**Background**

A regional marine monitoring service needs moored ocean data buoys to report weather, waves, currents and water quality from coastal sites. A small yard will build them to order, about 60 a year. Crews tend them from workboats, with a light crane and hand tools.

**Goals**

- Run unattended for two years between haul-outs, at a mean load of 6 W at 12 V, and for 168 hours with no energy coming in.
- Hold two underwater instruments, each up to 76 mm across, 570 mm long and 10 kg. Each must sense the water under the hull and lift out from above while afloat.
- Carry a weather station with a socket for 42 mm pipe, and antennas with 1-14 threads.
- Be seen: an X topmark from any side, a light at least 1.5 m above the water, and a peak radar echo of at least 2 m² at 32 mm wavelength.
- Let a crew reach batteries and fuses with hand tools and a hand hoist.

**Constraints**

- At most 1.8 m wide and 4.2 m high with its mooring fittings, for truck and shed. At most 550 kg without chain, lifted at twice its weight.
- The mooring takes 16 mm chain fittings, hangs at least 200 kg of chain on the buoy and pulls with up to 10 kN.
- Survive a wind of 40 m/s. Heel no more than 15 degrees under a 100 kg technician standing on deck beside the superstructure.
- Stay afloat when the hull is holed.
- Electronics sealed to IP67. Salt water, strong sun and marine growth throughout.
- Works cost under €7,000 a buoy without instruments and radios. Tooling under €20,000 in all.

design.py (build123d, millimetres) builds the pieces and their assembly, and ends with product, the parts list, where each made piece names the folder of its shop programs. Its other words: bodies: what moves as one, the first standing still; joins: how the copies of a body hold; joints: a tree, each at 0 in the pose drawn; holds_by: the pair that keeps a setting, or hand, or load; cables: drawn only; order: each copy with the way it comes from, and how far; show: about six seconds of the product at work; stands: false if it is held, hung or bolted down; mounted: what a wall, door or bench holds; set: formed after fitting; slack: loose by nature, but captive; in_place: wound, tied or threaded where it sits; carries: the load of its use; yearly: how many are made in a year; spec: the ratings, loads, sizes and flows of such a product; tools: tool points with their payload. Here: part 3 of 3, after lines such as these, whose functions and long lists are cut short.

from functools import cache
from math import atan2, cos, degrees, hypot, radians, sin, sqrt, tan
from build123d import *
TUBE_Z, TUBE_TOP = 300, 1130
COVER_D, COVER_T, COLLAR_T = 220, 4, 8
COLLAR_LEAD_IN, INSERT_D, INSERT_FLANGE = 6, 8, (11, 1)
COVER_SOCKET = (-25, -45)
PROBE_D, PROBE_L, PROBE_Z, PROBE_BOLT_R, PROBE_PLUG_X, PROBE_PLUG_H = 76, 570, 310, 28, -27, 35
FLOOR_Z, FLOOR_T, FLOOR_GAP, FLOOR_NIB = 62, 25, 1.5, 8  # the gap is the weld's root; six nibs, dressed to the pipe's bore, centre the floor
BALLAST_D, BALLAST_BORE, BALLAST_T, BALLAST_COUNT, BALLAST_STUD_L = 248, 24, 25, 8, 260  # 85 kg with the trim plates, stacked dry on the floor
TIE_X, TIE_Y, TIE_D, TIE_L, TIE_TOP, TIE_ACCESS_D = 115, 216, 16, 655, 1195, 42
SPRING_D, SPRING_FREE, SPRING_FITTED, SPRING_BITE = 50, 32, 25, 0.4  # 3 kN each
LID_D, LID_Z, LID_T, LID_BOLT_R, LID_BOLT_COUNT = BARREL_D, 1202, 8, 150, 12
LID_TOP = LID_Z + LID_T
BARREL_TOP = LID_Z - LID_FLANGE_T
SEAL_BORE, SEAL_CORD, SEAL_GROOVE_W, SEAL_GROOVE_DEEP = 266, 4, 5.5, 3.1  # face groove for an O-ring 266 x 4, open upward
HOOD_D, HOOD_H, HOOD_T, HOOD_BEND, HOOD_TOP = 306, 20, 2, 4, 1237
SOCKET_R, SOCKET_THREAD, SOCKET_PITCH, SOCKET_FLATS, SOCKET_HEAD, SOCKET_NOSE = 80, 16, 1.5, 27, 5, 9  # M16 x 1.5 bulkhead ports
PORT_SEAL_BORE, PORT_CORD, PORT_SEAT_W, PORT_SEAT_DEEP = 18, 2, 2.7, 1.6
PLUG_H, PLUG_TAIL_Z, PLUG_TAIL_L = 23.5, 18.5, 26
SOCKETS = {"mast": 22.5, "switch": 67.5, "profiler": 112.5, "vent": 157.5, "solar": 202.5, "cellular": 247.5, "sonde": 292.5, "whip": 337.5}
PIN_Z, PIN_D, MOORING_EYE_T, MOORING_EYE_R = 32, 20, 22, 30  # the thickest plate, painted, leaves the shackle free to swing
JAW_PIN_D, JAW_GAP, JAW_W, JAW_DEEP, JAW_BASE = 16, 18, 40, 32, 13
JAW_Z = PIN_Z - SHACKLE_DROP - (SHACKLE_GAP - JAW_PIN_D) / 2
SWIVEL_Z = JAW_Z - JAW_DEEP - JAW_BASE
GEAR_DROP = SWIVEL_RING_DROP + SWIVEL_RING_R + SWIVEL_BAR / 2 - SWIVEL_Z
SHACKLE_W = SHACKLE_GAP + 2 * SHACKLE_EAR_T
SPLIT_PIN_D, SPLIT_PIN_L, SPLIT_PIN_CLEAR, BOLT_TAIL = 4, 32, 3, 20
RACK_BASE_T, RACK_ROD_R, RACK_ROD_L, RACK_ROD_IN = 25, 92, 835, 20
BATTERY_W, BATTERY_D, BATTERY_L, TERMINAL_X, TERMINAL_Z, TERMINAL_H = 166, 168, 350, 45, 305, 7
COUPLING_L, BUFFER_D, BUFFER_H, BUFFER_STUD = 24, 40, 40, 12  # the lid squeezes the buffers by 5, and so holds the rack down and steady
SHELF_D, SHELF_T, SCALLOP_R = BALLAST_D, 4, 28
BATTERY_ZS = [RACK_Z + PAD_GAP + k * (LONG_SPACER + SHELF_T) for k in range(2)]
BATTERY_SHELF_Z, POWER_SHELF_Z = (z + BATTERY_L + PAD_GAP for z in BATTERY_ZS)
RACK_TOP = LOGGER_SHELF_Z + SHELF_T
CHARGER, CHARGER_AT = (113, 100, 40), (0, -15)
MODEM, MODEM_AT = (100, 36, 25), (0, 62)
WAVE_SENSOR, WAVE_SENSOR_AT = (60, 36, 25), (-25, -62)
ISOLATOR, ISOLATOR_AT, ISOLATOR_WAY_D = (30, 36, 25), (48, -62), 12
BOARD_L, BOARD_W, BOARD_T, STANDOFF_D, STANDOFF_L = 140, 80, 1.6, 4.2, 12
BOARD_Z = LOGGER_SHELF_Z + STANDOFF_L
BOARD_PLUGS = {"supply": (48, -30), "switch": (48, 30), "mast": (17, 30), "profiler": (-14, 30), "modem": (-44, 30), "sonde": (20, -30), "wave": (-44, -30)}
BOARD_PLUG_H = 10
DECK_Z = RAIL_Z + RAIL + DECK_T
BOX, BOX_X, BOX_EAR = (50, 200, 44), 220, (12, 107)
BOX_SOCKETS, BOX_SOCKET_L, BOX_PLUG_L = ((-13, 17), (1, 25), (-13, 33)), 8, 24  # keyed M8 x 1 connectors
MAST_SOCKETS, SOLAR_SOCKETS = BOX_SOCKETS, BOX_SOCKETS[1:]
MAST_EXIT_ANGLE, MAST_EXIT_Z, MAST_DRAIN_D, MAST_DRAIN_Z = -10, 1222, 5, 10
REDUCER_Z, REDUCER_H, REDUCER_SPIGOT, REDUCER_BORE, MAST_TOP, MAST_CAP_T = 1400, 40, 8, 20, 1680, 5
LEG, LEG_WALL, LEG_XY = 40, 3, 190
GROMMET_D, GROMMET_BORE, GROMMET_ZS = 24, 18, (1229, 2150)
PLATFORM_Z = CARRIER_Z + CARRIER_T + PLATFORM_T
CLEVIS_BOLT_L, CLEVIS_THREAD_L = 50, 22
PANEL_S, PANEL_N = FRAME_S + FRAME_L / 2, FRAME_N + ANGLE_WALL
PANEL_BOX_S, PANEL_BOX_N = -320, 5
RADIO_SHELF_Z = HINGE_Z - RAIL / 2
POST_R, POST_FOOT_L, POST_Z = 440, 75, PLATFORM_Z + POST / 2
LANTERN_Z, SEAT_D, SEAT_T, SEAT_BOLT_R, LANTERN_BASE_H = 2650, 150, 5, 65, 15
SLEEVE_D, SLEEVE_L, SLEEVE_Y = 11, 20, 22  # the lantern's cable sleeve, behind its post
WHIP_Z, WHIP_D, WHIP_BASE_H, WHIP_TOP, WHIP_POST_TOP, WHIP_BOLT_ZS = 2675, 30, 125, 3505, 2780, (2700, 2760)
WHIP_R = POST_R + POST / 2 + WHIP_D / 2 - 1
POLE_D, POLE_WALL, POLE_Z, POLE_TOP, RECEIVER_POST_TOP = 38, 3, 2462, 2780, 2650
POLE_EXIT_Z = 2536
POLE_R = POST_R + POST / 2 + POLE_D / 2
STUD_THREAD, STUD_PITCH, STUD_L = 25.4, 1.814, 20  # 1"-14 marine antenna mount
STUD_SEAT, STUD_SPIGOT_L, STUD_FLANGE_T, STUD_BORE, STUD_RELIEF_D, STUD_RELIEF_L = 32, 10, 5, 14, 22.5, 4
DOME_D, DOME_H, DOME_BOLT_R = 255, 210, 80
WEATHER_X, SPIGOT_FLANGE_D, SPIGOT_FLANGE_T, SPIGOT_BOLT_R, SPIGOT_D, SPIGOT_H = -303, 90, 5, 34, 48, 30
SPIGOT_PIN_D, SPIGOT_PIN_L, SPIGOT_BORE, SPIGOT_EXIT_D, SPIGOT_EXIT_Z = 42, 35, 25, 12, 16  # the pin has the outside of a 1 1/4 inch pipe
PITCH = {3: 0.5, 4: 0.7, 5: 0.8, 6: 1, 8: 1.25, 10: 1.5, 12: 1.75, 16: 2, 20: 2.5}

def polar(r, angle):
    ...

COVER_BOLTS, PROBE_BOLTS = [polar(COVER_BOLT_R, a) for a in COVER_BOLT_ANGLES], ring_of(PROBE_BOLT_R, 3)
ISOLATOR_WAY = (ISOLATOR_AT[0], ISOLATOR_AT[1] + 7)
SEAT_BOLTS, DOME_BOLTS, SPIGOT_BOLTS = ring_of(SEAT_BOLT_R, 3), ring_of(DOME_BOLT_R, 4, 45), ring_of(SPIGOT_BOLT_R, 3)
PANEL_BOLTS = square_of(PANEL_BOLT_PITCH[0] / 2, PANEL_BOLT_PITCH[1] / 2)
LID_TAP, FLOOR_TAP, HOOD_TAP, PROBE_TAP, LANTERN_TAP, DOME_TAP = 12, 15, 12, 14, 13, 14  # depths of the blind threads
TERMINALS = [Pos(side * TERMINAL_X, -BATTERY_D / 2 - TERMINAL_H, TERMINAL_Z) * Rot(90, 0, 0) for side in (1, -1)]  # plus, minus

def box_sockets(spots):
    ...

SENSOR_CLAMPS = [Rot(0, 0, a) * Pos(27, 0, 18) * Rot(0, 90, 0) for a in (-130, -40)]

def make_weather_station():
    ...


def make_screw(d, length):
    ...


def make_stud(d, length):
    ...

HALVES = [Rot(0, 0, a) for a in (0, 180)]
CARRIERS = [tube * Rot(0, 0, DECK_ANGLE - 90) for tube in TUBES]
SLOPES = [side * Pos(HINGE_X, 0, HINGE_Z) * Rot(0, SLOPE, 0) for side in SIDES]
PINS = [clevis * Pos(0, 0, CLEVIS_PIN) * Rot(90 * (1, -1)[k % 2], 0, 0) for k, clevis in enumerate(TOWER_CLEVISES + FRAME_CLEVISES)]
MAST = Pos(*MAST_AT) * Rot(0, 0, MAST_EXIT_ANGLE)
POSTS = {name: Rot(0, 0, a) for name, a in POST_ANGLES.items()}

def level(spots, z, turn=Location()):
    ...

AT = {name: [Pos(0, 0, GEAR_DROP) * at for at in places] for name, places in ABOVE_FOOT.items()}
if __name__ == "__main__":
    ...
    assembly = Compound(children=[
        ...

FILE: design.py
        *[at * make_screw(5, 12) for at in AT["Spigot screw"]],  # Spigot screw
        *[at * make_weather_station() for at in AT["Weather station"]],  # Weather station
        *[at * make_stud(6, 8) for at in AT["Sensor set screw"]],  # Sensor set screw
    ])


# What the product is made of, how it is joined, wired and put together

YELLOW, ORANGE, GREY = "#d2b400 paint", "#e8a01e plastic", "#3c3c3e paint"
SHEET, SECTION, STEEL, STAINLESS = "aluminium 5052-H32", "aluminium 6061-T6", "mild steel S235", "stainless steel 316"


def made(material, finish, *names, **more):
    return {name: {"folder": name.lower().replace(" ", "_"), "material": material, "finish": finish, **more} for name in names}


def standard(size, *names):
    return {name: {"bought": size, "material": STAINLESS, "finish": "stainless steel"} for name in names}


def bought(what, material, finish, grams, *threads):
    return {"bought": what, "material": material, "finish": finish, "grams": grams, **({"threads": list(threads)} if threads else {})}


def thread(male, d, pitch, at, length):
    """A thread along the z of at."""
    return {"male": male, "d": d, "pitch": pitch, "from": list(at.position), "to": list((at * Pos(0, 0, length)).position)}


def tapped(d, places, length):
    return [thread(False, d, PITCH[d], at, length) for at in places]


def box_threads(spots):
    return [thread(True, 8, 1, at, BOX_SOCKET_L) for at in box_sockets(spots)]


def copies(name, *numbers):
    return [f"{name}-{k}" for k in numbers or range(1, len(AT[name]) + 1)]


def join(how, first, second):
    """Joins the copies of two lists in turn; each copy of the shorter list takes an even share of the longer."""
    count = max(len(first), len(second))
    return [[first[k * len(first) // count], second[k * len(second) // count], how] for k in range(count)]


def weld(first, second):
    return join("weld", *(copies(names) if isinstance(names, str) else names for names in (first, second)))


def put(name, *numbers, way=(0, 0, 1), travel=60, then=()):
    """A step for each copy. way is in the copy's own frame; then: further moves outward, in the product's."""
    steps = []
    for copy in copies(name, *numbers):
        at = AT[name][int(copy.rpartition("-")[2]) - 1]
        out = ((at * Pos(*way)).position - at.position).normalized()
        steps.append({"put": [copy], "path": [list(out * travel), *then]} if then else {"put": [copy], "from": list(out), "travel": travel})
    return steps


def group(name, *steps):
    return [{"group": name, "steps": [step for some in steps for step in some]}]


def bring(name, way=(0, 0, 1), travel=100):
    return [{"put": ["@" + name], "from": list(way), "travel": travel}]


def unit(*names, way=(0, 0, 1), travel=60):
    return [{"put": list(names), "from": list(way), "travel": travel}]


def pin(k, *then):
    """A clevis's bolt, with its two washers and its nut."""
    bolt = group(f"pin {k}", put("Clevis bolt", k), put("Clevis washer", 2 * k - 1, way=DOWNWARD))
    way = (PINS[k - 1] * Pos(0, 0, 1)).position - PINS[k - 1].position
    return [*bolt, *bring(f"pin {k}", way, CLEVIS_BOLT_L + 2), *put("Clevis washer", 2 * k, travel=22, then=then), *put("Clevis nut", k, travel=20, then=then)]


def cable(d, *corners):
    """A cable through corners, each rounded to a little over three diameters."""
    spots = [(c.position if isinstance(c, Location) else Vector(*c)) + Vector(0, 0, GEAR_DROP) for c in corners]
    ways = [(b - a).normalized() for a, b in zip(spots, spots[1:])]
    through = [(spots[0], ways[0])]
    for spot, before, after in zip(spots[1:], ways, ways[1:]):
        reach = 3.1 * d * tan(radians(before.get_angle(after)) / 2)
        through += [(spot - before * reach, before), (spot + after * reach, after)]
    through.append((spots[-1], ways[-1]))
    return {"d": d, "finish": "black rubber", "through": [["buoy", list(spot), list(way)] for spot, way in through]}


LANES = ((-4, -2.5), (4, -2.5), (0, 4.5))  # three cables side by side in a grommet


def down_leg(sx, sy, lane, enters):
    """Into a leg from above or by its upper grommet, down it, and out into the junction box on that side."""
    across, along = LANES[lane]
    x, y, z = sx * (LEG_XY + across), sy * (LEG_XY - along), GROMMET_ZS[0] + along
    plug_x, plug_y, plug_z = sx * (BOX_X + BOX_SOCKETS[lane][0]), BOX[1] / 2 + BOX_PLUG_L, DECK_Z + BOX_SOCKETS[lane][1]
    start = [(x, y, PLATFORM_Z + 16)] if enters == "top" else [(x, sy * 110, GROMMET_ZS[1] + along), (x, y, GROMMET_ZS[1] + along)]
    return [*start, (x, y, z), (x, sy * 158, z), (plug_x, sy * (plug_y + 8), plug_z), (plug_x, sy * plug_y, plug_z)]


def port(name, r, z, aside=0):
    return (*polar(r, SOCKETS[name] + aside), z)


def off_lid(name):
    """From a plug on the lid, out under the hood's rim."""
    tail, z = SOCKET_R + PLUG_TAIL_L, LID_TOP + PLUG_TAIL_Z
    return [port(name, tail, z), port(name, tail + 8, z), port(name, HOOD_D / 2 - 13, RIM_WAY_Z)]


def trunk(name):
    """On into the side of the junction box."""
    return [*off_lid(name), port(name, (BOX_X - BOX[0] / 2) / abs(cos(radians(SOCKETS[name]))), RIM_WAY_Z)]


def onto_deck(name):
    return [*off_lid(name), port(name, 180, RIM_WAY_Z), port(name, 215, DECK_WAY_Z)]


def from_panel(k):
    return [SLOPES[k] * Pos(PANEL_S + PANEL_BOX_S, 0, n) for n in (PANEL_N + PANEL_BOX_N, -15)]


def to_cover(k, name):
    """Over the deck, round the tower's foot, and down to the plug on an instrument's cover."""
    (x, y), z = COVER_SOCKET, TUBE_TOP + COVER_T + PLUG_TAIL_Z
    across = [HALVES[k] * Pos(along, -262, DECK_WAY_Z) for along in (135, 280)]
    down = [(-115, -150, DECK_WAY_Z), (-45, -150, DECK_WAY_Z), (x, -115, z), (x, y - PLUG_TAIL_L, z)]
    return [*onto_deck(name), *across, *[CARRIERS[k] * Pos(*p) for p in down]]


def in_tube(k):
    """From an instrument up to the socket in its cover."""
    up = [(PROBE_PLUG_X, 0, PROBE_Z + PROBE_L + PROBE_PLUG_H), (PROBE_PLUG_X, 0, 960), (*COVER_SOCKET, 1060), (*COVER_SOCKET, TUBE_TOP + COVER_T - LID_T)]
    return [CARRIERS[k] * Pos(*p) for p in up]


def from_port(name, end, z, *by):
    """From under the lid, down beside the rack in a loop that lets the lid be lifted, and over to a plug."""
    out, low = BARREL_TOP - 5, POWER_SHELF_Z + 20
    loop = [port(name, SOCKET_R, LID_Z), port(name, SOCKET_R, out), port(name, 148, out), port(name, 148, low), port(name, 107, low, 5), port(name, 107, z, 5)]
    return [*loop, *[(x, y, z) for x, y in by], (*end[:2], z), end]


def board_plug(name):
    return (*BOARD_PLUGS[name], BOARD_Z + BOARD_T + BOARD_PLUG_H)


def arch(start, end, z):
    return [start, (*start[:2], z), (*end[:2], z), end]


def battery_lead(k, side):
    """From a battery's terminal up the scallops: plus to the isolator, minus to the charger."""
    x, y, z = side * TERMINAL_X, -BATTERY_D / 2 - TERMINAL_H - 12, BATTERY_ZS[k] + TERMINAL_Z + 10
    lane = (x, -107) if k else (side * 30, -109)
    end = (lane[0] + 9, ISOLATOR_AT[1] - ISOLATOR[1] / 2, RACK_TOP + 16) if side > 0 else (lane[0], CHARGER_AT[1] - CHARGER[1] / 2, CHARGER_Z)
    return [(x, y, z), (x, y, z + 10), (*lane, z + 36), (*lane, end[2]), end]


CHARGER_Z, UNIT_TOP = POWER_SHELF_Z + SHELF_T + 22, RACK_TOP + MODEM[2]
RIM_WAY_Z, DECK_WAY_Z = (LID_TOP + HOOD_TOP - HOOD_H) / 2, DECK_Z + 3.5
PORT_THREAD = thread(True, SOCKET_THREAD, SOCKET_PITCH, Location(), -LID_T)
NOSE_THREAD, SLEEVE_THREAD = (thread(male, 14, 1, Pos(0, 0, SOCKET_HEAD), SOCKET_NOSE) for male in (True, False))
MOUNT_THREAD = thread(False, STUD_THREAD, STUD_PITCH, Location(), STUD_L + 2)
PROBE_THREADS = tapped(5, level(PROBE_BOLTS, PROBE_L), -PROBE_TAP)
POST_THREAD = thread(True, 6, 1, Location(), -8)
PANEL = "framed solar panel 50 W, 18 V, 2.8 A, 730 x 410 x 25"
LANTERN = "yellow LED marine lantern 12 V 3 W with its own daylight switch and flasher, M6 inserts and a cable sleeve"
WHIP = "VHF whip antenna 162 MHz, glass fibre, side mount"
SWIVEL = "jaw and eye swivel 16 mm, WLL 2 t"
OUTWARD = [(1, 0, 0), (0, 1, 0), (-1, 0, 0), (0, -1, 0)]
DOWNWARD = (0, 0, -1)

product = {
    "name": "Ocean monitoring data buoy",
    "yearly": 60,
    "pieces": {
        **made("HDPE", ORANGE, "Float half", "Eye liner", "Instrument tube", "Tube collar"),
        **made("HDPE", "black plastic", "Foam plug"),
        **made("acetal (POM)", "black plastic", "Guide clamp", "Tie bush"),
        **made("foam", "black rubber", "Battery pad"),
        **made("FR4", "green plastic", "Logger board"),
        **made(STAINLESS, "stainless steel", "Tube cover", "Cover handle", "Hanger", "Hanger plate"),
        **made(STEEL, GREY, "Well pipe", "Mooring eye", "Keel flange", "Fin", "Trim plate", "Ballast plate", "Rack base"),
        **made(STEEL, GREY, "Well floor", threads=tapped(12, [Pos(0, 0, FLOOR_T)], -FLOOR_TAP)),
        **made(STEEL, "zinc steel", "Rack pilot"),
        **made(STAINLESS, GREY, "Well barrel"),
        **made(STAINLESS, YELLOW, "Lid flange", "Lid", "Hood post", "Hood", "Lid handle"),
        **made(SHEET, "aluminium", "Battery shelf", "Power shelf", "Logger shelf", "Reflector plate", "Reflector quarter"),
        **made(SECTION, "aluminium", "Long spacer", "Short spacer"),
        **made(SHEET, YELLOW, "Hub plate", "Deck plate", "Bridge bar", "Mast cap", "Foot plate", "Radio shelf", "Platform carrier"),
        **made(SHEET, YELLOW, "Hinge tongue", "Platform", "Lantern seat", "Stem foot", "Large cross", "Small cross"),
        **made(SECTION, YELLOW, "Deck rail", "Deck spoke", "Foot pad", "Bridge post", "Mast tube", "Mast reducer", "Mast head"),
        **made(SECTION, YELLOW, "Leg", "Rung", "Top rail", "Top tie", "Lifting bar", "Clevis", "Frame side", "Frame end", "Cross bar", "Strut"),
        **made(SECTION, YELLOW, "Post foot", "Lantern post", "Receiver post", "Reflector post", "Whip post", "Topmark stem"),
        **made(SECTION, "white paint", "Antenna stud", "Receiver pole", "Sensor spigot"),
        "Foam core": bought("two-part polyurethane resin, poured; it cures to a rigid closed-cell foam of 35 kg/m3", "resin", "#e6d9a8 plastic", 27300),
        # The fins are left bare under the anodes, so that the zinc's current reaches the steel.
        "Anode": bought("bolt-on zinc anode 168 x 88 x 20", "zinc", "zinc", 1950),
        "Sonde": bought("water quality sonde 12 V 1.5 W, RS-485", "acetal (POM)", "#1f3f77 plastic", 3600, *PROBE_THREADS),
        "Current profiler": bought("acoustic current profiler 600 kHz, 12 V 1.5 W, RS-485", "acetal (POM)", "#8a8d91 plastic", 2900, *PROBE_THREADS),
        "Bulkhead socket": bought("keyed bulkhead connector M16, 8 poles, 10 A, IP68", STAINLESS, "stainless steel", 25, PORT_THREAD, NOSE_THREAD),
        "Coax socket": bought("coaxial bulkhead connector M16, IP68", STAINLESS, "stainless steel", 25, PORT_THREAD, NOSE_THREAD),
        "Cable plug": bought("keyed right-angle cable plug, 8 poles, 10 A, IP68", "PA6", "black plastic", 15, SLEEVE_THREAD),
        "Switch plug": bought("keyed shorting plug, 10 A, IP68", "PA6", "red plastic", 15, SLEEVE_THREAD),
        "Coax plug": bought("right-angle coaxial cable plug, IP68", "PA6", "black plastic", 15, SLEEVE_THREAD),
        "Vent valve": bought("membrane vent M16, IP68", STAINLESS, "stainless steel", 20, PORT_THREAD),
        "Collar insert": bought("flanged press-in insert M6 x 8 for plastics, knurled", STAINLESS, "stainless steel", 2, *tapped(6, [Pos(0, 0, -INSERT_FLANGE[1])], COLLAR_T + INSERT_FLANGE[1])),
        "Tie spring": bought(f"hollow rubber spring {SPRING_D} x 17, free length {SPRING_FREE}, 3 kN at {SPRING_FITTED}", "rubber CR", "black rubber", 75),
        "Spring washer": bought("large washer ISO 7093 M16", STAINLESS, "stainless steel", 41),
        "Wear bush": bought("slit tension bush 21 x 27 x 25, hardened", "spring steel", "blackened steel", 44),
        "Shackle": bought("D shackle 16 mm, WLL 3.25 t", STEEL, "zinc steel", 480),
        "Shackle bolt": bought("shackle bolt M20 x 75, cross-drilled", STEEL, "zinc steel", 260, thread(True, PIN_D, PITCH[PIN_D], Pos(0, 0, 1 - SHACKLE_W), -BOLT_TAIL - 1)),
        "Jaw bolt": bought("swivel bolt M16 x 60, cross-drilled", STEEL, "zinc steel", 130, thread(True, JAW_PIN_D, PITCH[JAW_PIN_D], Pos(0, 0, 1 - JAW_W), -BOLT_TAIL - 1)),
        "Shackle nut": {"bought": f"ISO4035 M{PIN_D}", "material": STEEL, "finish": "zinc steel"},
        "Jaw nut": {"bought": f"ISO4035 M{JAW_PIN_D}", "material": STEEL, "finish": "zinc steel"},
        "Split pin": bought("split pin ISO 1234, 4 x 32", STAINLESS, "stainless steel", 3) | {"set": True},
        "Swivel jaw": bought(SWIVEL, STEEL, "zinc steel", 450),
        "Swivel eye": bought(SWIVEL, STEEL, "zinc steel", 300),
        "Battery": bought("sealed gel battery 12 V 65 Ah with a grip in its end", "ABS", "#55585c plastic", 21000, *tapped(6, TERMINALS, -12)),
        "Battery fuse": bought("terminal fuse 30 A with ring lug, M6", "brass C260", "red plastic", 40, POST_THREAD),
        "Battery lug": bought("insulated battery terminal with ring lug, M6", "brass C260", "black plastic", 30, POST_THREAD),
        "Battery isolator": bought("two-pole DC isolator 32 A for battery and panels, with a socket for the solar lead", "PC", "red plastic", 90),
        "Coupling nut": bought("coupling nut DIN 6334 M8", STAINLESS, "stainless steel", 19, *tapped(8, [Location()], COUPLING_L)),
        "Rack buffer": bought("rubber buffer 40 x 40 with an M8 stud", "rubber NR", "black rubber", 75, thread(True, 8, PITCH[8], Location(), -BUFFER_STUD)),
        "Eye nut": bought("eye nut DIN 582 M8, WLL 140 kg", STAINLESS, "stainless steel", 50, *tapped(8, [Location()], 9)),
        "Solar charger": bought("MPPT solar charger 12 V 15 A with load output and low-voltage cut-off", "ABS", "#1f6fc0 plastic", 500),
        "Desiccant cartridge": bought("desiccant and hydrogen catalyst cartridge", "PP", "white plastic", 120),
        "Modem": bought("cellular and VHF data modem 12 V 2 W", "aluminium 6061-T6", "black paint", 160),
        "Wave sensor": bought("inertial wave sensor 12 V 0.3 W", "aluminium 6061-T6", "#b03020 paint", 90),
        "Solar box": bought("potted junction box with four blocking diodes, 15 A, IP68", "PC", "black plastic", 520, *box_threads(SOLAR_SOCKETS)),
        "Mast box": bought("potted junction box with surge arresters, IP68", "PC", "black plastic", 520, *box_threads(MAST_SOCKETS)),
        "Box plug": bought("keyed M8 cable plug, 4 A, IP68", "PA6", "black plastic", 8, thread(False, 8, 1, Location(), BOX_SOCKET_L)),
        "Cellular antenna": bought("marine cellular antenna, 1-14 mount", "ASA", "white plastic", 450, MOUNT_THREAD),
        "Service radio": bought("short-range service radio 2.4 GHz, 12 V 0.2 W, RS-485, 1-14 mount", "ASA", "white plastic", 600, MOUNT_THREAD),
        "Position receiver": bought("GNSS receiver 12 V 0.4 W, 1-14 mount", "ASA", "white plastic", 350, MOUNT_THREAD),
        "Panel rim": bought(PANEL, "aluminium 6063-T6", "aluminium", 700, *tapped(6, level(PANEL_BOLTS, 0), 12)),
        "Panel laminate": bought(PANEL, "glass", "#141416 plastic", 2900),
        "Panel corner": bought(PANEL, "ABS", "black plastic", 2),
        "Clevis bolt": bought("hexagon bolt ISO 4014 M8 x 50, with a plain shank", STAINLESS, "stainless steel", 25, thread(True, 8, PITCH[8], Pos(0, 0, CLEVIS_THREAD_L - CLEVIS_BOLT_L), -CLEVIS_THREAD_L)),
        "Lantern base": bought(LANTERN, "PC", "black plastic", 400, *tapped(6, level(SEAT_BOLTS, 0), LANTERN_TAP)),
        "Lantern lens": bought(LANTERN, "PC", "#e0a800 plastic", 400),
        "Warning plate": bought("printed aluminium sign 160 x 80 x 1.5: NO CHAIN - DO NOT BOARD - BUOY CAPSIZES", SHEET, "white paint", 52),
        "Whip base": bought(WHIP, "aluminium 6061-T6", "white paint", 220, *tapped(6, [Pos(1 - WHIP_D / 2, 0, z - WHIP_Z) * Rot(0, 90, 0) for z in WHIP_BOLT_ZS], 13)),
        "Whip rod": bought(WHIP, "PA6-GF30", "#bdb6b0 plastic", 350),
        "Satellite dome": bought("satellite data terminal in its radome, 12 V 5 W", "ASA", "white plastic", 2500, *tapped(6, level(DOME_BOLTS, 0), DOME_TAP)),
        "Weather station": bought("ultrasonic weather station with compass, 12 V 0.5 W, RS-485", "PC", "white plastic", 1100, *tapped(6, SENSOR_CLAMPS, -6)),
        "Leg grommet": bought("push-in rubber grommet 24 x 18 for 3 mm", "rubber EPDM", "black rubber", 3),

        "Platform grommet": bought("push-in rubber grommet 24 x 18 for 6 mm", "rubber EPDM", "black rubber", 3),
        "Tube grommet": bought("push-in rubber grommet 16 x 12 for 6 mm", "rubber EPDM", "black rubber", 2),
        "Port seal": {"bought": f"ORING {PORT_SEAL_BORE}x{PORT_CORD}", "material": "rubber EPDM"},
        "Lid seal": {"bought": f"ORING {SEAL_BORE}x{SEAL_CORD}", "material": "rubber EPDM"},
        **standard("ISO4017 M6x10", "Hood screw"),
        **standard("ISO4017 M6x12", "Panel bolt", "Reflector bolt"),
        **standard("ISO4017 M6x16", "Lantern bolt", "Dome bolt"),
        **standard("ISO4017 M6x25", "Cover bolt"),
        **standard("ISO4017 M6x30", "Whip bolt"),
        **standard("ISO4017 M6x40", "Guide bolt"),
        **standard("ISO4017 M8x16", "Lid screw"),
        **standard("ISO4017 M8x25", "Platform bolt"),
        **standard("ISO4017 M8x30", "Foot bolt"),
        **standard("ISO4762 M3x8", "Board screw"),
        **standard("ISO4762 M4x8", "Unit screw"),
        **standard("ISO4762 M5x12", "Spigot screw"),
        **standard("ISO4762 M5x16", "Instrument screw"),
        **standard("ISO4762 M8x40", "Anode screw"),
        **standard("ISO4026 M6x8", "Sensor set screw"),
        **standard("ISO4032 M8", "Rack nut"),
        **standard("ISO4032 M12", "Ballast nut"),
        **standard("ISO7040 M6", "Guide nut"),
        **standard("ISO7040 M8", "Anode nut", "Clevis nut", "Platform nut"),
        **standard(f"ISO7040 M{TIE_D}", "Tie nut"),
        **standard("ISO7089 M8", "Foot washer", "Clevis washer"),
        **standard(f"ISO7089 M{TIE_D}", "Tie washer"),
        **standard(f"ROD M8x{RACK_ROD_L}", "Rack rod"),
        **standard(f"ROD M12x{BALLAST_STUD_L}", "Ballast stud"),
        **standard(f"ROD M{TIE_D}x{TIE_L}", "Tie rod"),
        **standard(f"STANDOFF M3x{STANDOFF_L}", "Standoff"),
    },
    # The mooring hangs 200 kg of chain on the swivel at least. The buoy then rights itself from a knockdown of 160 degrees (2000 N m at most), and heels 34 degrees in a wind of 40 m/s and 11 under a technician.
    # With no chain it rights itself from 100 degrees (870 N m at most), and is not to be boarded afloat.
    "bodies": {
        "mooring": ["Swivel eye-1"],
        "swivel": ["Swivel jaw-1", "Jaw bolt-1", "Jaw nut-1", "Split pin-2"],
        "shackle": ["Shackle-1", "Shackle bolt-1", "Shackle nut-1", "Split pin-1"],
        "buoy": [copy for name in AT if not name.startswith(("Swivel", "Jaw", "Shackle", "Split")) for copy in copies(name)],
    },
    # Heel ends where the swivel's eye meets the mouth of the tail; a chain leads clear as far
    "joints": [
        {"name": "yaw", "type": "hinge", "on": "mooring", "moves": "swivel", "at": [0, 0, GEAR_DROP + SWIVEL_Z], "axis": [0, 0, 1], "holds_by": "load"},
        {"name": "pitch", "type": "hinge", "on": "swivel", "moves": "shackle", "at": [0, 0, GEAR_DROP + JAW_Z], "axis": [1, 0, 0], "range": [-55, 55], "holds_by": "load", "slack": True},
        {"name": "heel", "type": "hinge", "on": "shackle", "moves": "buoy", "at": [0, 0, GEAR_DROP + PIN_Z], "axis": [0, 1, 0], "range": [-58, 58], "holds_by": "load"},
    ],
    # Polyethylene is extrusion-welded, and dressed flush at the seam and the plugs; steel is MAG-welded, with 309L wire to stainless; aluminium and stainless are TIG-welded.
    # The seams of the well and the float run all round and are leak-tested.
    # Clevises and hinge tongues are welded on jigs, so that any panel fits any side. Their bolts are tightened to 15 N m and clamp the cheeks on the strut or tongue.
    # Screws in tapped holes are set with a plastic-safe threadlocker, and stainless bolts in aluminium with an insulating jointing compound; neither is listed as a join
    "joins": [
        *weld(["Float half-1"], ["Float half-2"]), *weld("Foam plug", "Float half"),
        *weld("Eye liner", "Float half"), *weld("Instrument tube", "Float half"), *weld("Tube collar", "Instrument tube"),
        *join("press", copies("Collar insert"), copies("Tube collar")),
        *weld("Cover handle", "Tube cover"), *weld("Hanger", "Tube cover"), *weld("Hanger plate", "Hanger"),
        *join("clamp", copies("Guide clamp"), ["Sonde-1", "Current profiler-1"]),
        *weld("Well floor", "Well pipe"), *weld("Mooring eye", "Well floor"), *weld("Keel flange", "Well pipe"), *weld("Fin", "Well pipe"), *weld("Fin", "Keel flange"),
        *weld("Well barrel", "Keel flange"), *weld("Lid flange", "Well barrel"), *weld("Hood post", "Lid"), *weld("Lid handle", "Hood"),
        *join("press", ["Wear bush-1"], ["Mooring eye-1"]),
        *join("press", copies("Standoff"), ["Logger shelf-1"]),
        *join("glue", copies("Panel laminate"), copies("Panel rim")), *join("glue", copies("Panel corner"), copies("Panel rim")),  # bedded in silicone by the panel's maker
        *join("stake", copies("Split pin"), ["Shackle bolt-1", "Jaw bolt-1"]),  # its legs are bent apart, not peened
        *join("glue", copies("Battery pad"), ["Rack base-1", "Battery shelf-1", "Battery shelf-1", "Power shelf-1"]),
        *weld("Deck spoke", "Hub plate"), *weld("Foot pad", "Hub plate"), *weld("Deck rail", copies("Deck rail", 2, 3, 4, 1)),
        *weld("Deck spoke", copies("Deck rail", 2, 1, 3, 2, 4, 3, 1, 4)), *weld("Deck rail", "Deck plate"), *weld("Deck spoke", "Deck plate"),
        *weld("Bridge post", "Deck plate"), *weld("Bridge post", "Bridge bar"),
        *join("glue", copies("Warning plate"), ["Deck plate-1"]),
        *weld("Mast tube", "Hub plate"), *weld("Mast tube", "Deck plate"), *weld("Mast reducer", "Mast tube"), *weld("Mast head", "Mast reducer"), *weld("Mast cap", "Mast head"),
        *weld("Antenna stud", ["Mast cap-1", "Radio shelf-1", "Receiver pole-1"]),
        *weld("Leg", "Foot plate"), *weld("Rung", copies("Leg", 3, 4, 2, 1)), *weld("Rung", copies("Leg", 4, 2, 1, 3)),
        *weld("Leg", copies("Top rail", 1, 2, 1, 2)), *weld("Top tie", ["Top rail-1"]), *weld("Top tie", ["Top rail-2"]),
        *weld("Lifting bar", copies("Top rail", 2, 1)), *weld("Lifting bar", copies("Top tie", 2, 1, 1, 2)),
        *weld("Top rail", "Platform carrier"), *weld("Top tie", "Platform carrier"), *weld("Radio shelf", copies("Rung", 3, 7)),
        *weld(copies("Clevis")[:16], "Rung"), *weld(copies("Clevis")[16:], "Cross bar"),
        *weld("Frame side", "Frame end"), *weld("Frame side", copies("Frame end", 2, 1, 4, 3, 6, 5, 8, 7)),
        *weld("Frame side", "Cross bar"), *weld("Hinge tongue", copies("Frame end", 2, 4, 6, 8)),
        *weld("Post foot", "Platform"), *weld("Post foot", ["Lantern post-1", "Receiver post-1", "Reflector post-1", "Whip post-1"]),
        *weld("Lantern seat", "Lantern post"), *weld("Receiver pole", "Receiver post"), *weld("Stem foot", "Platform"), *weld("Topmark stem", "Stem foot"),
        *weld("Large cross", "Topmark stem"), *weld("Small cross", "Large cross"),
        *weld(["Reflector plate-1"], ["Reflector plate-2"]), *weld("Reflector quarter", ["Reflector plate-1"]), *weld("Reflector quarter", ["Reflector plate-2"]),
    ],
    # Supply: four panels (18 V, 2.8 A each) > blocking diodes in the solar box > solar port > isolator > charger (15 A) > isolator > two batteries (12 V, 130 Ah, a 30 A fuse on each).
    # 12 V rail, 3 A: the charger's load output > logger J1 > a slow 5 A fuse > the switch plug on J2, which cuts every load. 3.3 V rail, 0.5 A: the board's converter.
    # Each branch of the 12 V rail has a self-resetting fuse of its own, so that a flooded plug or a chafed lead takes out only that branch.
    # Logger J3 > mast port > mast box: 12 V and RS-485 for weather station, position receiver, service radio and satellite terminal (0.6 A), and 12 V for the lantern (0.25 A), which needs no logger.
    # J4 > profiler port and J6 > sonde port > the socket in each cover: switched 12 V (0.13 A each) and RS-485. J5: switched 12 V and serial for the modem (0.2 A). J7: 12 V and RS-485 for the wave sensor.
    # Coax: whip > arrester in the mast box > whip port > modem; cellular antenna > cellular port > modem. Each cable carries both leads, but for the batteries' single cores.
    # The leads of the cellular antenna and the position receiver end in plugs of 11 mm at most, and are pushed up through grommet and stud before the unit goes on.
    "cables": [
        cable(5, *from_panel(0), (100, 40, 2140), *down_leg(-1, 1, 1, "side")),
        cable(5, *from_panel(1), (-60, 110, 2154), *down_leg(-1, 1, 2, "side")),
        cable(5, *from_panel(2), *down_leg(-1, -1, 1, "side")),
        cable(5, *from_panel(3), (-60, -110, 2154), *down_leg(-1, -1, 2, "side")),
        cable(4, (POST_R, SLEEVE_Y, LANTERN_Z - SLEEVE_L), (POST_R, SLEEVE_Y, POST_Z), (POST_R - POST_FOOT_L - 20, SLEEVE_Y, POST_Z), *down_leg(1, -1, 2, "top")),
        cable(5, *[POSTS["whip"] * Pos(*p) for p in ((WHIP_R, 0, WHIP_Z), (WHIP_R, 0, 2640), (POST_R + 5, -17, 2590), (POST_R + 5, -17, POST_Z), (340, -17, POST_Z))], *down_leg(1, -1, 1, "top")),
        cable(5, (WEATHER_X, 0, PLATFORM_Z + SPIGOT_H + SPIGOT_PIN_L + 1), (WEATHER_X, 0, PLATFORM_Z + SPIGOT_EXIT_Z), (WEATHER_X, -70, PLATFORM_Z + SPIGOT_EXIT_Z),
              (-210, -186, PLATFORM_Z + 4), (110, -186, PLATFORM_Z + 4), (150, -186, PLATFORM_Z + 16), *down_leg(1, -1, 0, "top")),
        cable(5, *[POSTS["receiver"] * Pos(*p) for p in (
            (POLE_R, 0, POLE_TOP + STUD_FLANGE_T + STUD_L + 2), (POLE_R, 0, 2740), (POLE_R, -9, 2680), (POLE_R, -9, POLE_EXIT_Z), (POLE_R, 60, POLE_EXIT_Z), (400, 60, POLE_EXIT_Z), (330, 25, POLE_EXIT_Z),
        )], *down_leg(1, 1, 1, "top")),
        cable(5, (0, DOME_D / 2 + 12, PLATFORM_Z + 15), (0, 187, PLATFORM_Z + 15), *down_leg(1, 1, 0, "top")),
        cable(5, (0, 0, RADIO_SHELF_Z + STUD_FLANGE_T + STUD_L + 2), (0, 0, 2154), (40, 110, 2154), *down_leg(1, 1, 2, "side")),
        cable(5, *onto_deck("cellular"), (-130, -275, DECK_WAY_Z),
              *[MAST * Pos(x, 0, z) for x, z in ((100, DECK_WAY_Z), (50, MAST_EXIT_Z), (-6, MAST_EXIT_Z), (-6, 1290), (0, 1350), (0, MAST_TOP + MAST_CAP_T + STUD_FLANGE_T + STUD_L + 2))]),
        *[cable(6, *trunk(name)) for name in ("solar", "mast", "whip")],
        *[cable(6, *way) for k, name in enumerate(("sonde", "profiler")) for way in (to_cover(k, name), in_tube(k))],
        cable(6, *from_port("solar", (ISOLATOR_AT[0], ISOLATOR_AT[1] + 11, UNIT_TOP), UNIT_TOP + 22)),
        cable(8, (*ISOLATOR_WAY, RACK_TOP), (*ISOLATOR_WAY, POWER_SHELF_Z + SHELF_T + CHARGER[2])),
        *[cable(6, *battery_lead(k, side)) for k in (0, 1) for side in (1, -1)],
        cable(5, (CHARGER[0] / 2, port("whip", 110, 0, -5)[1], CHARGER_Z), *arch(port("whip", 110, CHARGER_Z, -5), board_plug("supply"), UNIT_TOP + 14)),
        *[cable(5, *from_port(name, board_plug(name), UNIT_TOP + 18)) for name in ("mast", "switch", "profiler", "sonde")],
        cable(4, *from_port("whip", (35, MODEM_AT[1], UNIT_TOP), UNIT_TOP + 27, (50, -20))),
        cable(4, *from_port("cellular", (0, MODEM_AT[1], UNIT_TOP), UNIT_TOP + 28)),
        cable(4, *arch(board_plug("modem"), (-35, MODEM_AT[1], UNIT_TOP), UNIT_TOP + 14)),
        cable(4, *arch(board_plug("wave"), (-15, WAVE_SENSOR_AT[1], UNIT_TOP), UNIT_TOP + 14)),
    ],
    "order": [
        *group("well", put("Well pipe"), put("Well floor", way=DOWNWARD, travel=100), put("Mooring eye", way=(0, -1, 0), travel=80), put("Keel flange"),
               put("Fin", way=(1, 0, 0), travel=140), put("Well barrel"), put("Lid flange")),
        *bring("well"),
        *put("Wear bush", travel=30, then=[[0, 0, -80]]), *put("Anode"), *put("Anode screw"), *put("Anode nut"),
        *[step for name in ("Ballast stud", "Trim plate", "Ballast plate", "Rack pilot", "Ballast nut") for step in put(name, travel=1150)],
        *[step for k in (1, 2) for step in group(f"tube {k}", put("Instrument tube", k), put("Tube collar", k), put("Collar insert", *range(4 * k - 3, 4 * k + 1), way=DOWNWARD, travel=15))],
        *group("float", put("Float half", 1), put("Float half", 2, way=(0, -1, 0)), put("Eye liner", travel=90), bring("tube 1", travel=850), bring("tube 2", travel=850),
               [{"put": ["Foam core-1"], "in_place": "poured"}], put("Foam plug")),
        *bring("float", travel=950),
        *group("deck", put("Hub plate"), put("Foot pad"), put("Mast tube"), put("Deck spoke", way=(1, 0, 0), travel=140), put("Deck rail", way=(0, -1, 0)), put("Deck plate", travel=230),
               put("Bridge post"), put("Bridge bar"), put("Mast reducer"), put("Mast head"), put("Mast cap"), put("Antenna stud", 1)),
        *bring("deck"),
        *put("Tie bush", travel=80), *put("Tie washer"), *[step for k in range(1, 5) for step in (*group(f"tie {k}", put("Tie rod", k), put("Tie nut", k, travel=30)), *bring(f"tie {k}", travel=680))],
        *put("Tie spring", way=DOWNWARD, travel=70), *put("Spring washer"), *put("Tie nut", 5, 6, 7, 8),
        *[step for k in (1, 2) for step in group(f"battery {k}", put("Battery", k), put("Battery fuse", k), put("Battery lug", k))],
        *group("shelf", put("Battery shelf"), put("Battery pad", 2, way=DOWNWARD), put("Battery pad", 3)),
        *group("power", put("Power shelf"), put("Battery pad", 4, way=DOWNWARD), put("Solar charger"), put("Desiccant cartridge"), put("Unit screw", 1, 2, 3, 4)),
        *group("logger", put("Logger shelf"), put("Standoff", way=DOWNWARD), put("Logger board"), put("Board screw"), put("Modem"), put("Wave sensor"), put("Battery isolator"), put("Unit screw", *range(5, 11))),
        *group("rack", put("Rack base"), put("Battery pad", 1), bring("battery 1"), put("Rack rod", travel=400), put("Long spacer", 1, 2, 3, 4, travel=830), bring("shelf", travel=470),
               bring("battery 2", travel=470), put("Long spacer", 5, 6, 7, 8, travel=470), bring("power"), put("Rack nut", travel=100), put("Short spacer", travel=100), bring("logger"),
               put("Coupling nut"), put("Rack buffer"), put("Eye nut")),
        *bring("rack", travel=920), *put("Lid seal"),
        *group("lid", put("Lid"), put("Hood post"), put("Port seal"), put("Bulkhead socket", 1, 2, 3, 4, 5), put("Coax socket"), put("Vent valve")), *bring("lid"), *put("Lid screw"),
        *put("Warning plate"), *put("Mast box"), *put("Solar box"), *put("Unit screw", 11, 12, 13, 14), *put("Tube grommet", 1, travel=20), *put("Cellular antenna"),
        *put("Cable plug", 1, 2, 3, 4), *put("Coax plug"), *put("Switch plug"),
        *group("hood", put("Hood"), put("Lid handle")), *bring("hood"), *put("Hood screw"),
        *[step for k, name in ((1, "Sonde"), (2, "Current profiler")) for step in (
            *group(f"carrier {k}", put("Tube cover", k), put("Cover handle", k), put("Hanger", k, way=DOWNWARD), put("Hanger plate", k, way=DOWNWARD), put("Bulkhead socket", 5 + k),
                   put(name, way=DOWNWARD), put("Instrument screw", 3 * k - 2, 3 * k - 1, 3 * k), put("Guide clamp", 2 * k, 2 * k - 1, way=DOWNWARD, travel=560), put("Guide bolt", 2 * k - 1, 2 * k), put("Guide nut", 2 * k - 1, 2 * k)),
            *bring(f"carrier {k}", travel=950))],
        *put("Cover bolt", travel=30), *put("Cable plug", 5, 6),
        *group("tower", put("Foot plate", 1), put("Leg", 1, way=(1, 0, 0)), put("Rung", 5, 6, 7, 8), put("Leg", 2, 3, way=(1, 0, 0), travel=1300), put("Rung", 1, 2, 3, 4, way=(0, -1, 0)),
               put("Leg", 4, way=(1, 0, 0), travel=1300), put("Foot plate", 2, 3, 4, way=DOWNWARD), put("Top rail"), put("Top tie"), put("Lifting bar"), put("Radio shelf", way=DOWNWARD), put("Antenna stud", 2),
               put("Platform carrier"), put("Clevis", *range(1, 17))),
        *bring("tower"),
        *put("Foot washer"), *put("Foot bolt"), *put("Leg grommet"), *put("Box plug", travel=10, then=[[0, 0, 80]]), *put("Service radio", travel=360),
        *group("reflector", put("Reflector plate", 1), put("Reflector plate", 2, way=(0, -1, 0), travel=340), put("Reflector quarter", way=(1, 1, 0))),
        *group("platform", put("Platform"), put("Post foot", way=(0, -1, 0)), *[put(f"{name.capitalize()} post", way=(1, 0, 0)) for name in POSTS], put("Lantern seat"),
               put("Receiver pole", way=(1, 0, 0)), put("Antenna stud", 3), put("Stem foot"), put("Topmark stem"), put("Large cross", way=(0, 1, 0), travel=160), put("Small cross", way=(0, 1, 0), travel=300),
               put("Platform grommet"), put("Satellite dome"), put("Dome bolt"), put("Sensor spigot"), put("Spigot screw"), put("Weather station"), put("Sensor set screw"),
               bring("reflector", (-1, -1, 0)), put("Reflector bolt"), put("Tube grommet", 2), put("Position receiver"),
               unit("Whip base-1", "Whip rod-1", way=(1, -1, 0)), put("Whip bolt"), unit("Lantern base-1", "Lantern lens-1"), put("Lantern bolt")),
        *bring("platform"), *put("Platform bolt"), *put("Platform nut"),
        *[step for k, slope in enumerate(SLOPES, 1) for step in (
            *group(f"panel {k}", put("Frame side", 2 * k - 1), put("Frame end", 2 * k - 1, 2 * k), put("Frame side", 2 * k), put("Cross bar", k), put("Clevis", 15 + 2 * k, 16 + 2 * k),
                   put("Hinge tongue", 2 * k - 1, 2 * k, way=(-1, -1, 0)), unit(f"Panel rim-{k}", f"Panel laminate-{k}", *copies("Panel corner", *range(4 * k - 3, 4 * k + 1)), way=(slope * Pos(0, 0, 1)).position - slope.position),
                   put("Panel bolt", *range(4 * k - 3, 4 * k + 1)), put("Strut", 2 * k - 1, 2 * k, way=(-1, 0, 0)), pin(15 + 2 * k), pin(16 + 2 * k)),
            *bring(f"panel {k}", OUTWARD[k - 1], 150), *pin(4 * k - 3, [0, 0, 80]), *pin(4 * k - 2, [0, 0, 80]), *pin(4 * k - 1), *pin(4 * k))],
        *group("mooring gear", put("Shackle"), unit("Swivel jaw-1", "Swivel eye-1", way=DOWNWARD), put("Jaw bolt", travel=70), put("Jaw nut"), put("Split pin", 2)),
        *bring("mooring gear", DOWNWARD, 80),
        *put("Shackle bolt", travel=78, then=[[0, 0, -80]]), *put("Shackle nut", travel=22, then=[[0, 0, -80]]), *put("Split pin", 1, travel=80),
    ],
    "show": [
        {"light": True, "seconds": 0.4},
        {"move": {"heel": 16, "pitch": 5, "yaw": 25}, "seconds": 1.2},
        {"move": {"heel": -16, "pitch": -8, "yaw": 70}, "seconds": 1.5},
        {"move": {"heel": 8, "pitch": 16, "yaw": 125}, "seconds": 1.3},
        {"move": {"heel": -6, "pitch": -15, "yaw": 170}, "seconds": 1.3},
        {"move": {"heel": 0, "pitch": 0, "yaw": 190}, "seconds": 0.9},
    ],
    "tools": [{"on": copy, "at": list(at.position), "payload_kg": 10} for copy, at in zip(copies("Hanger plate"), AT["Hanger plate"])],
    # The float's lift when the chain pulls it right under, a technician on the deck of the moored buoy, and twice the buoy's weight in a crane's slings
    "carries": [{"on": copies("Float half"), "newtons": 8500, "way": [0, 0, 1]}, {"on": ["Deck plate-1"], "newtons": 1000}, {"on": copies("Lifting bar"), "newtons": 9000, "way": [0, 0, 1]}],
    "stands": False,
    "mounted": ["Swivel eye-1"],
    "spec": {
        "grams": 400000, "size": [1570, 1570, GEAR_DROP + WHIP_TOP], "volts": 12, "watts": 6, "ip": 67, "run_hours": 168,
        "loads": [{"on": "Panel rim-1", "newtons": 300, "way": [-1, 0, -1]}, {"on": "Reflector plate-1", "newtons": 70, "way": [0, 1, 0]}, {"on": "Large cross-1", "newtons": 50, "way": [0, 1, 0]}],
    },
}
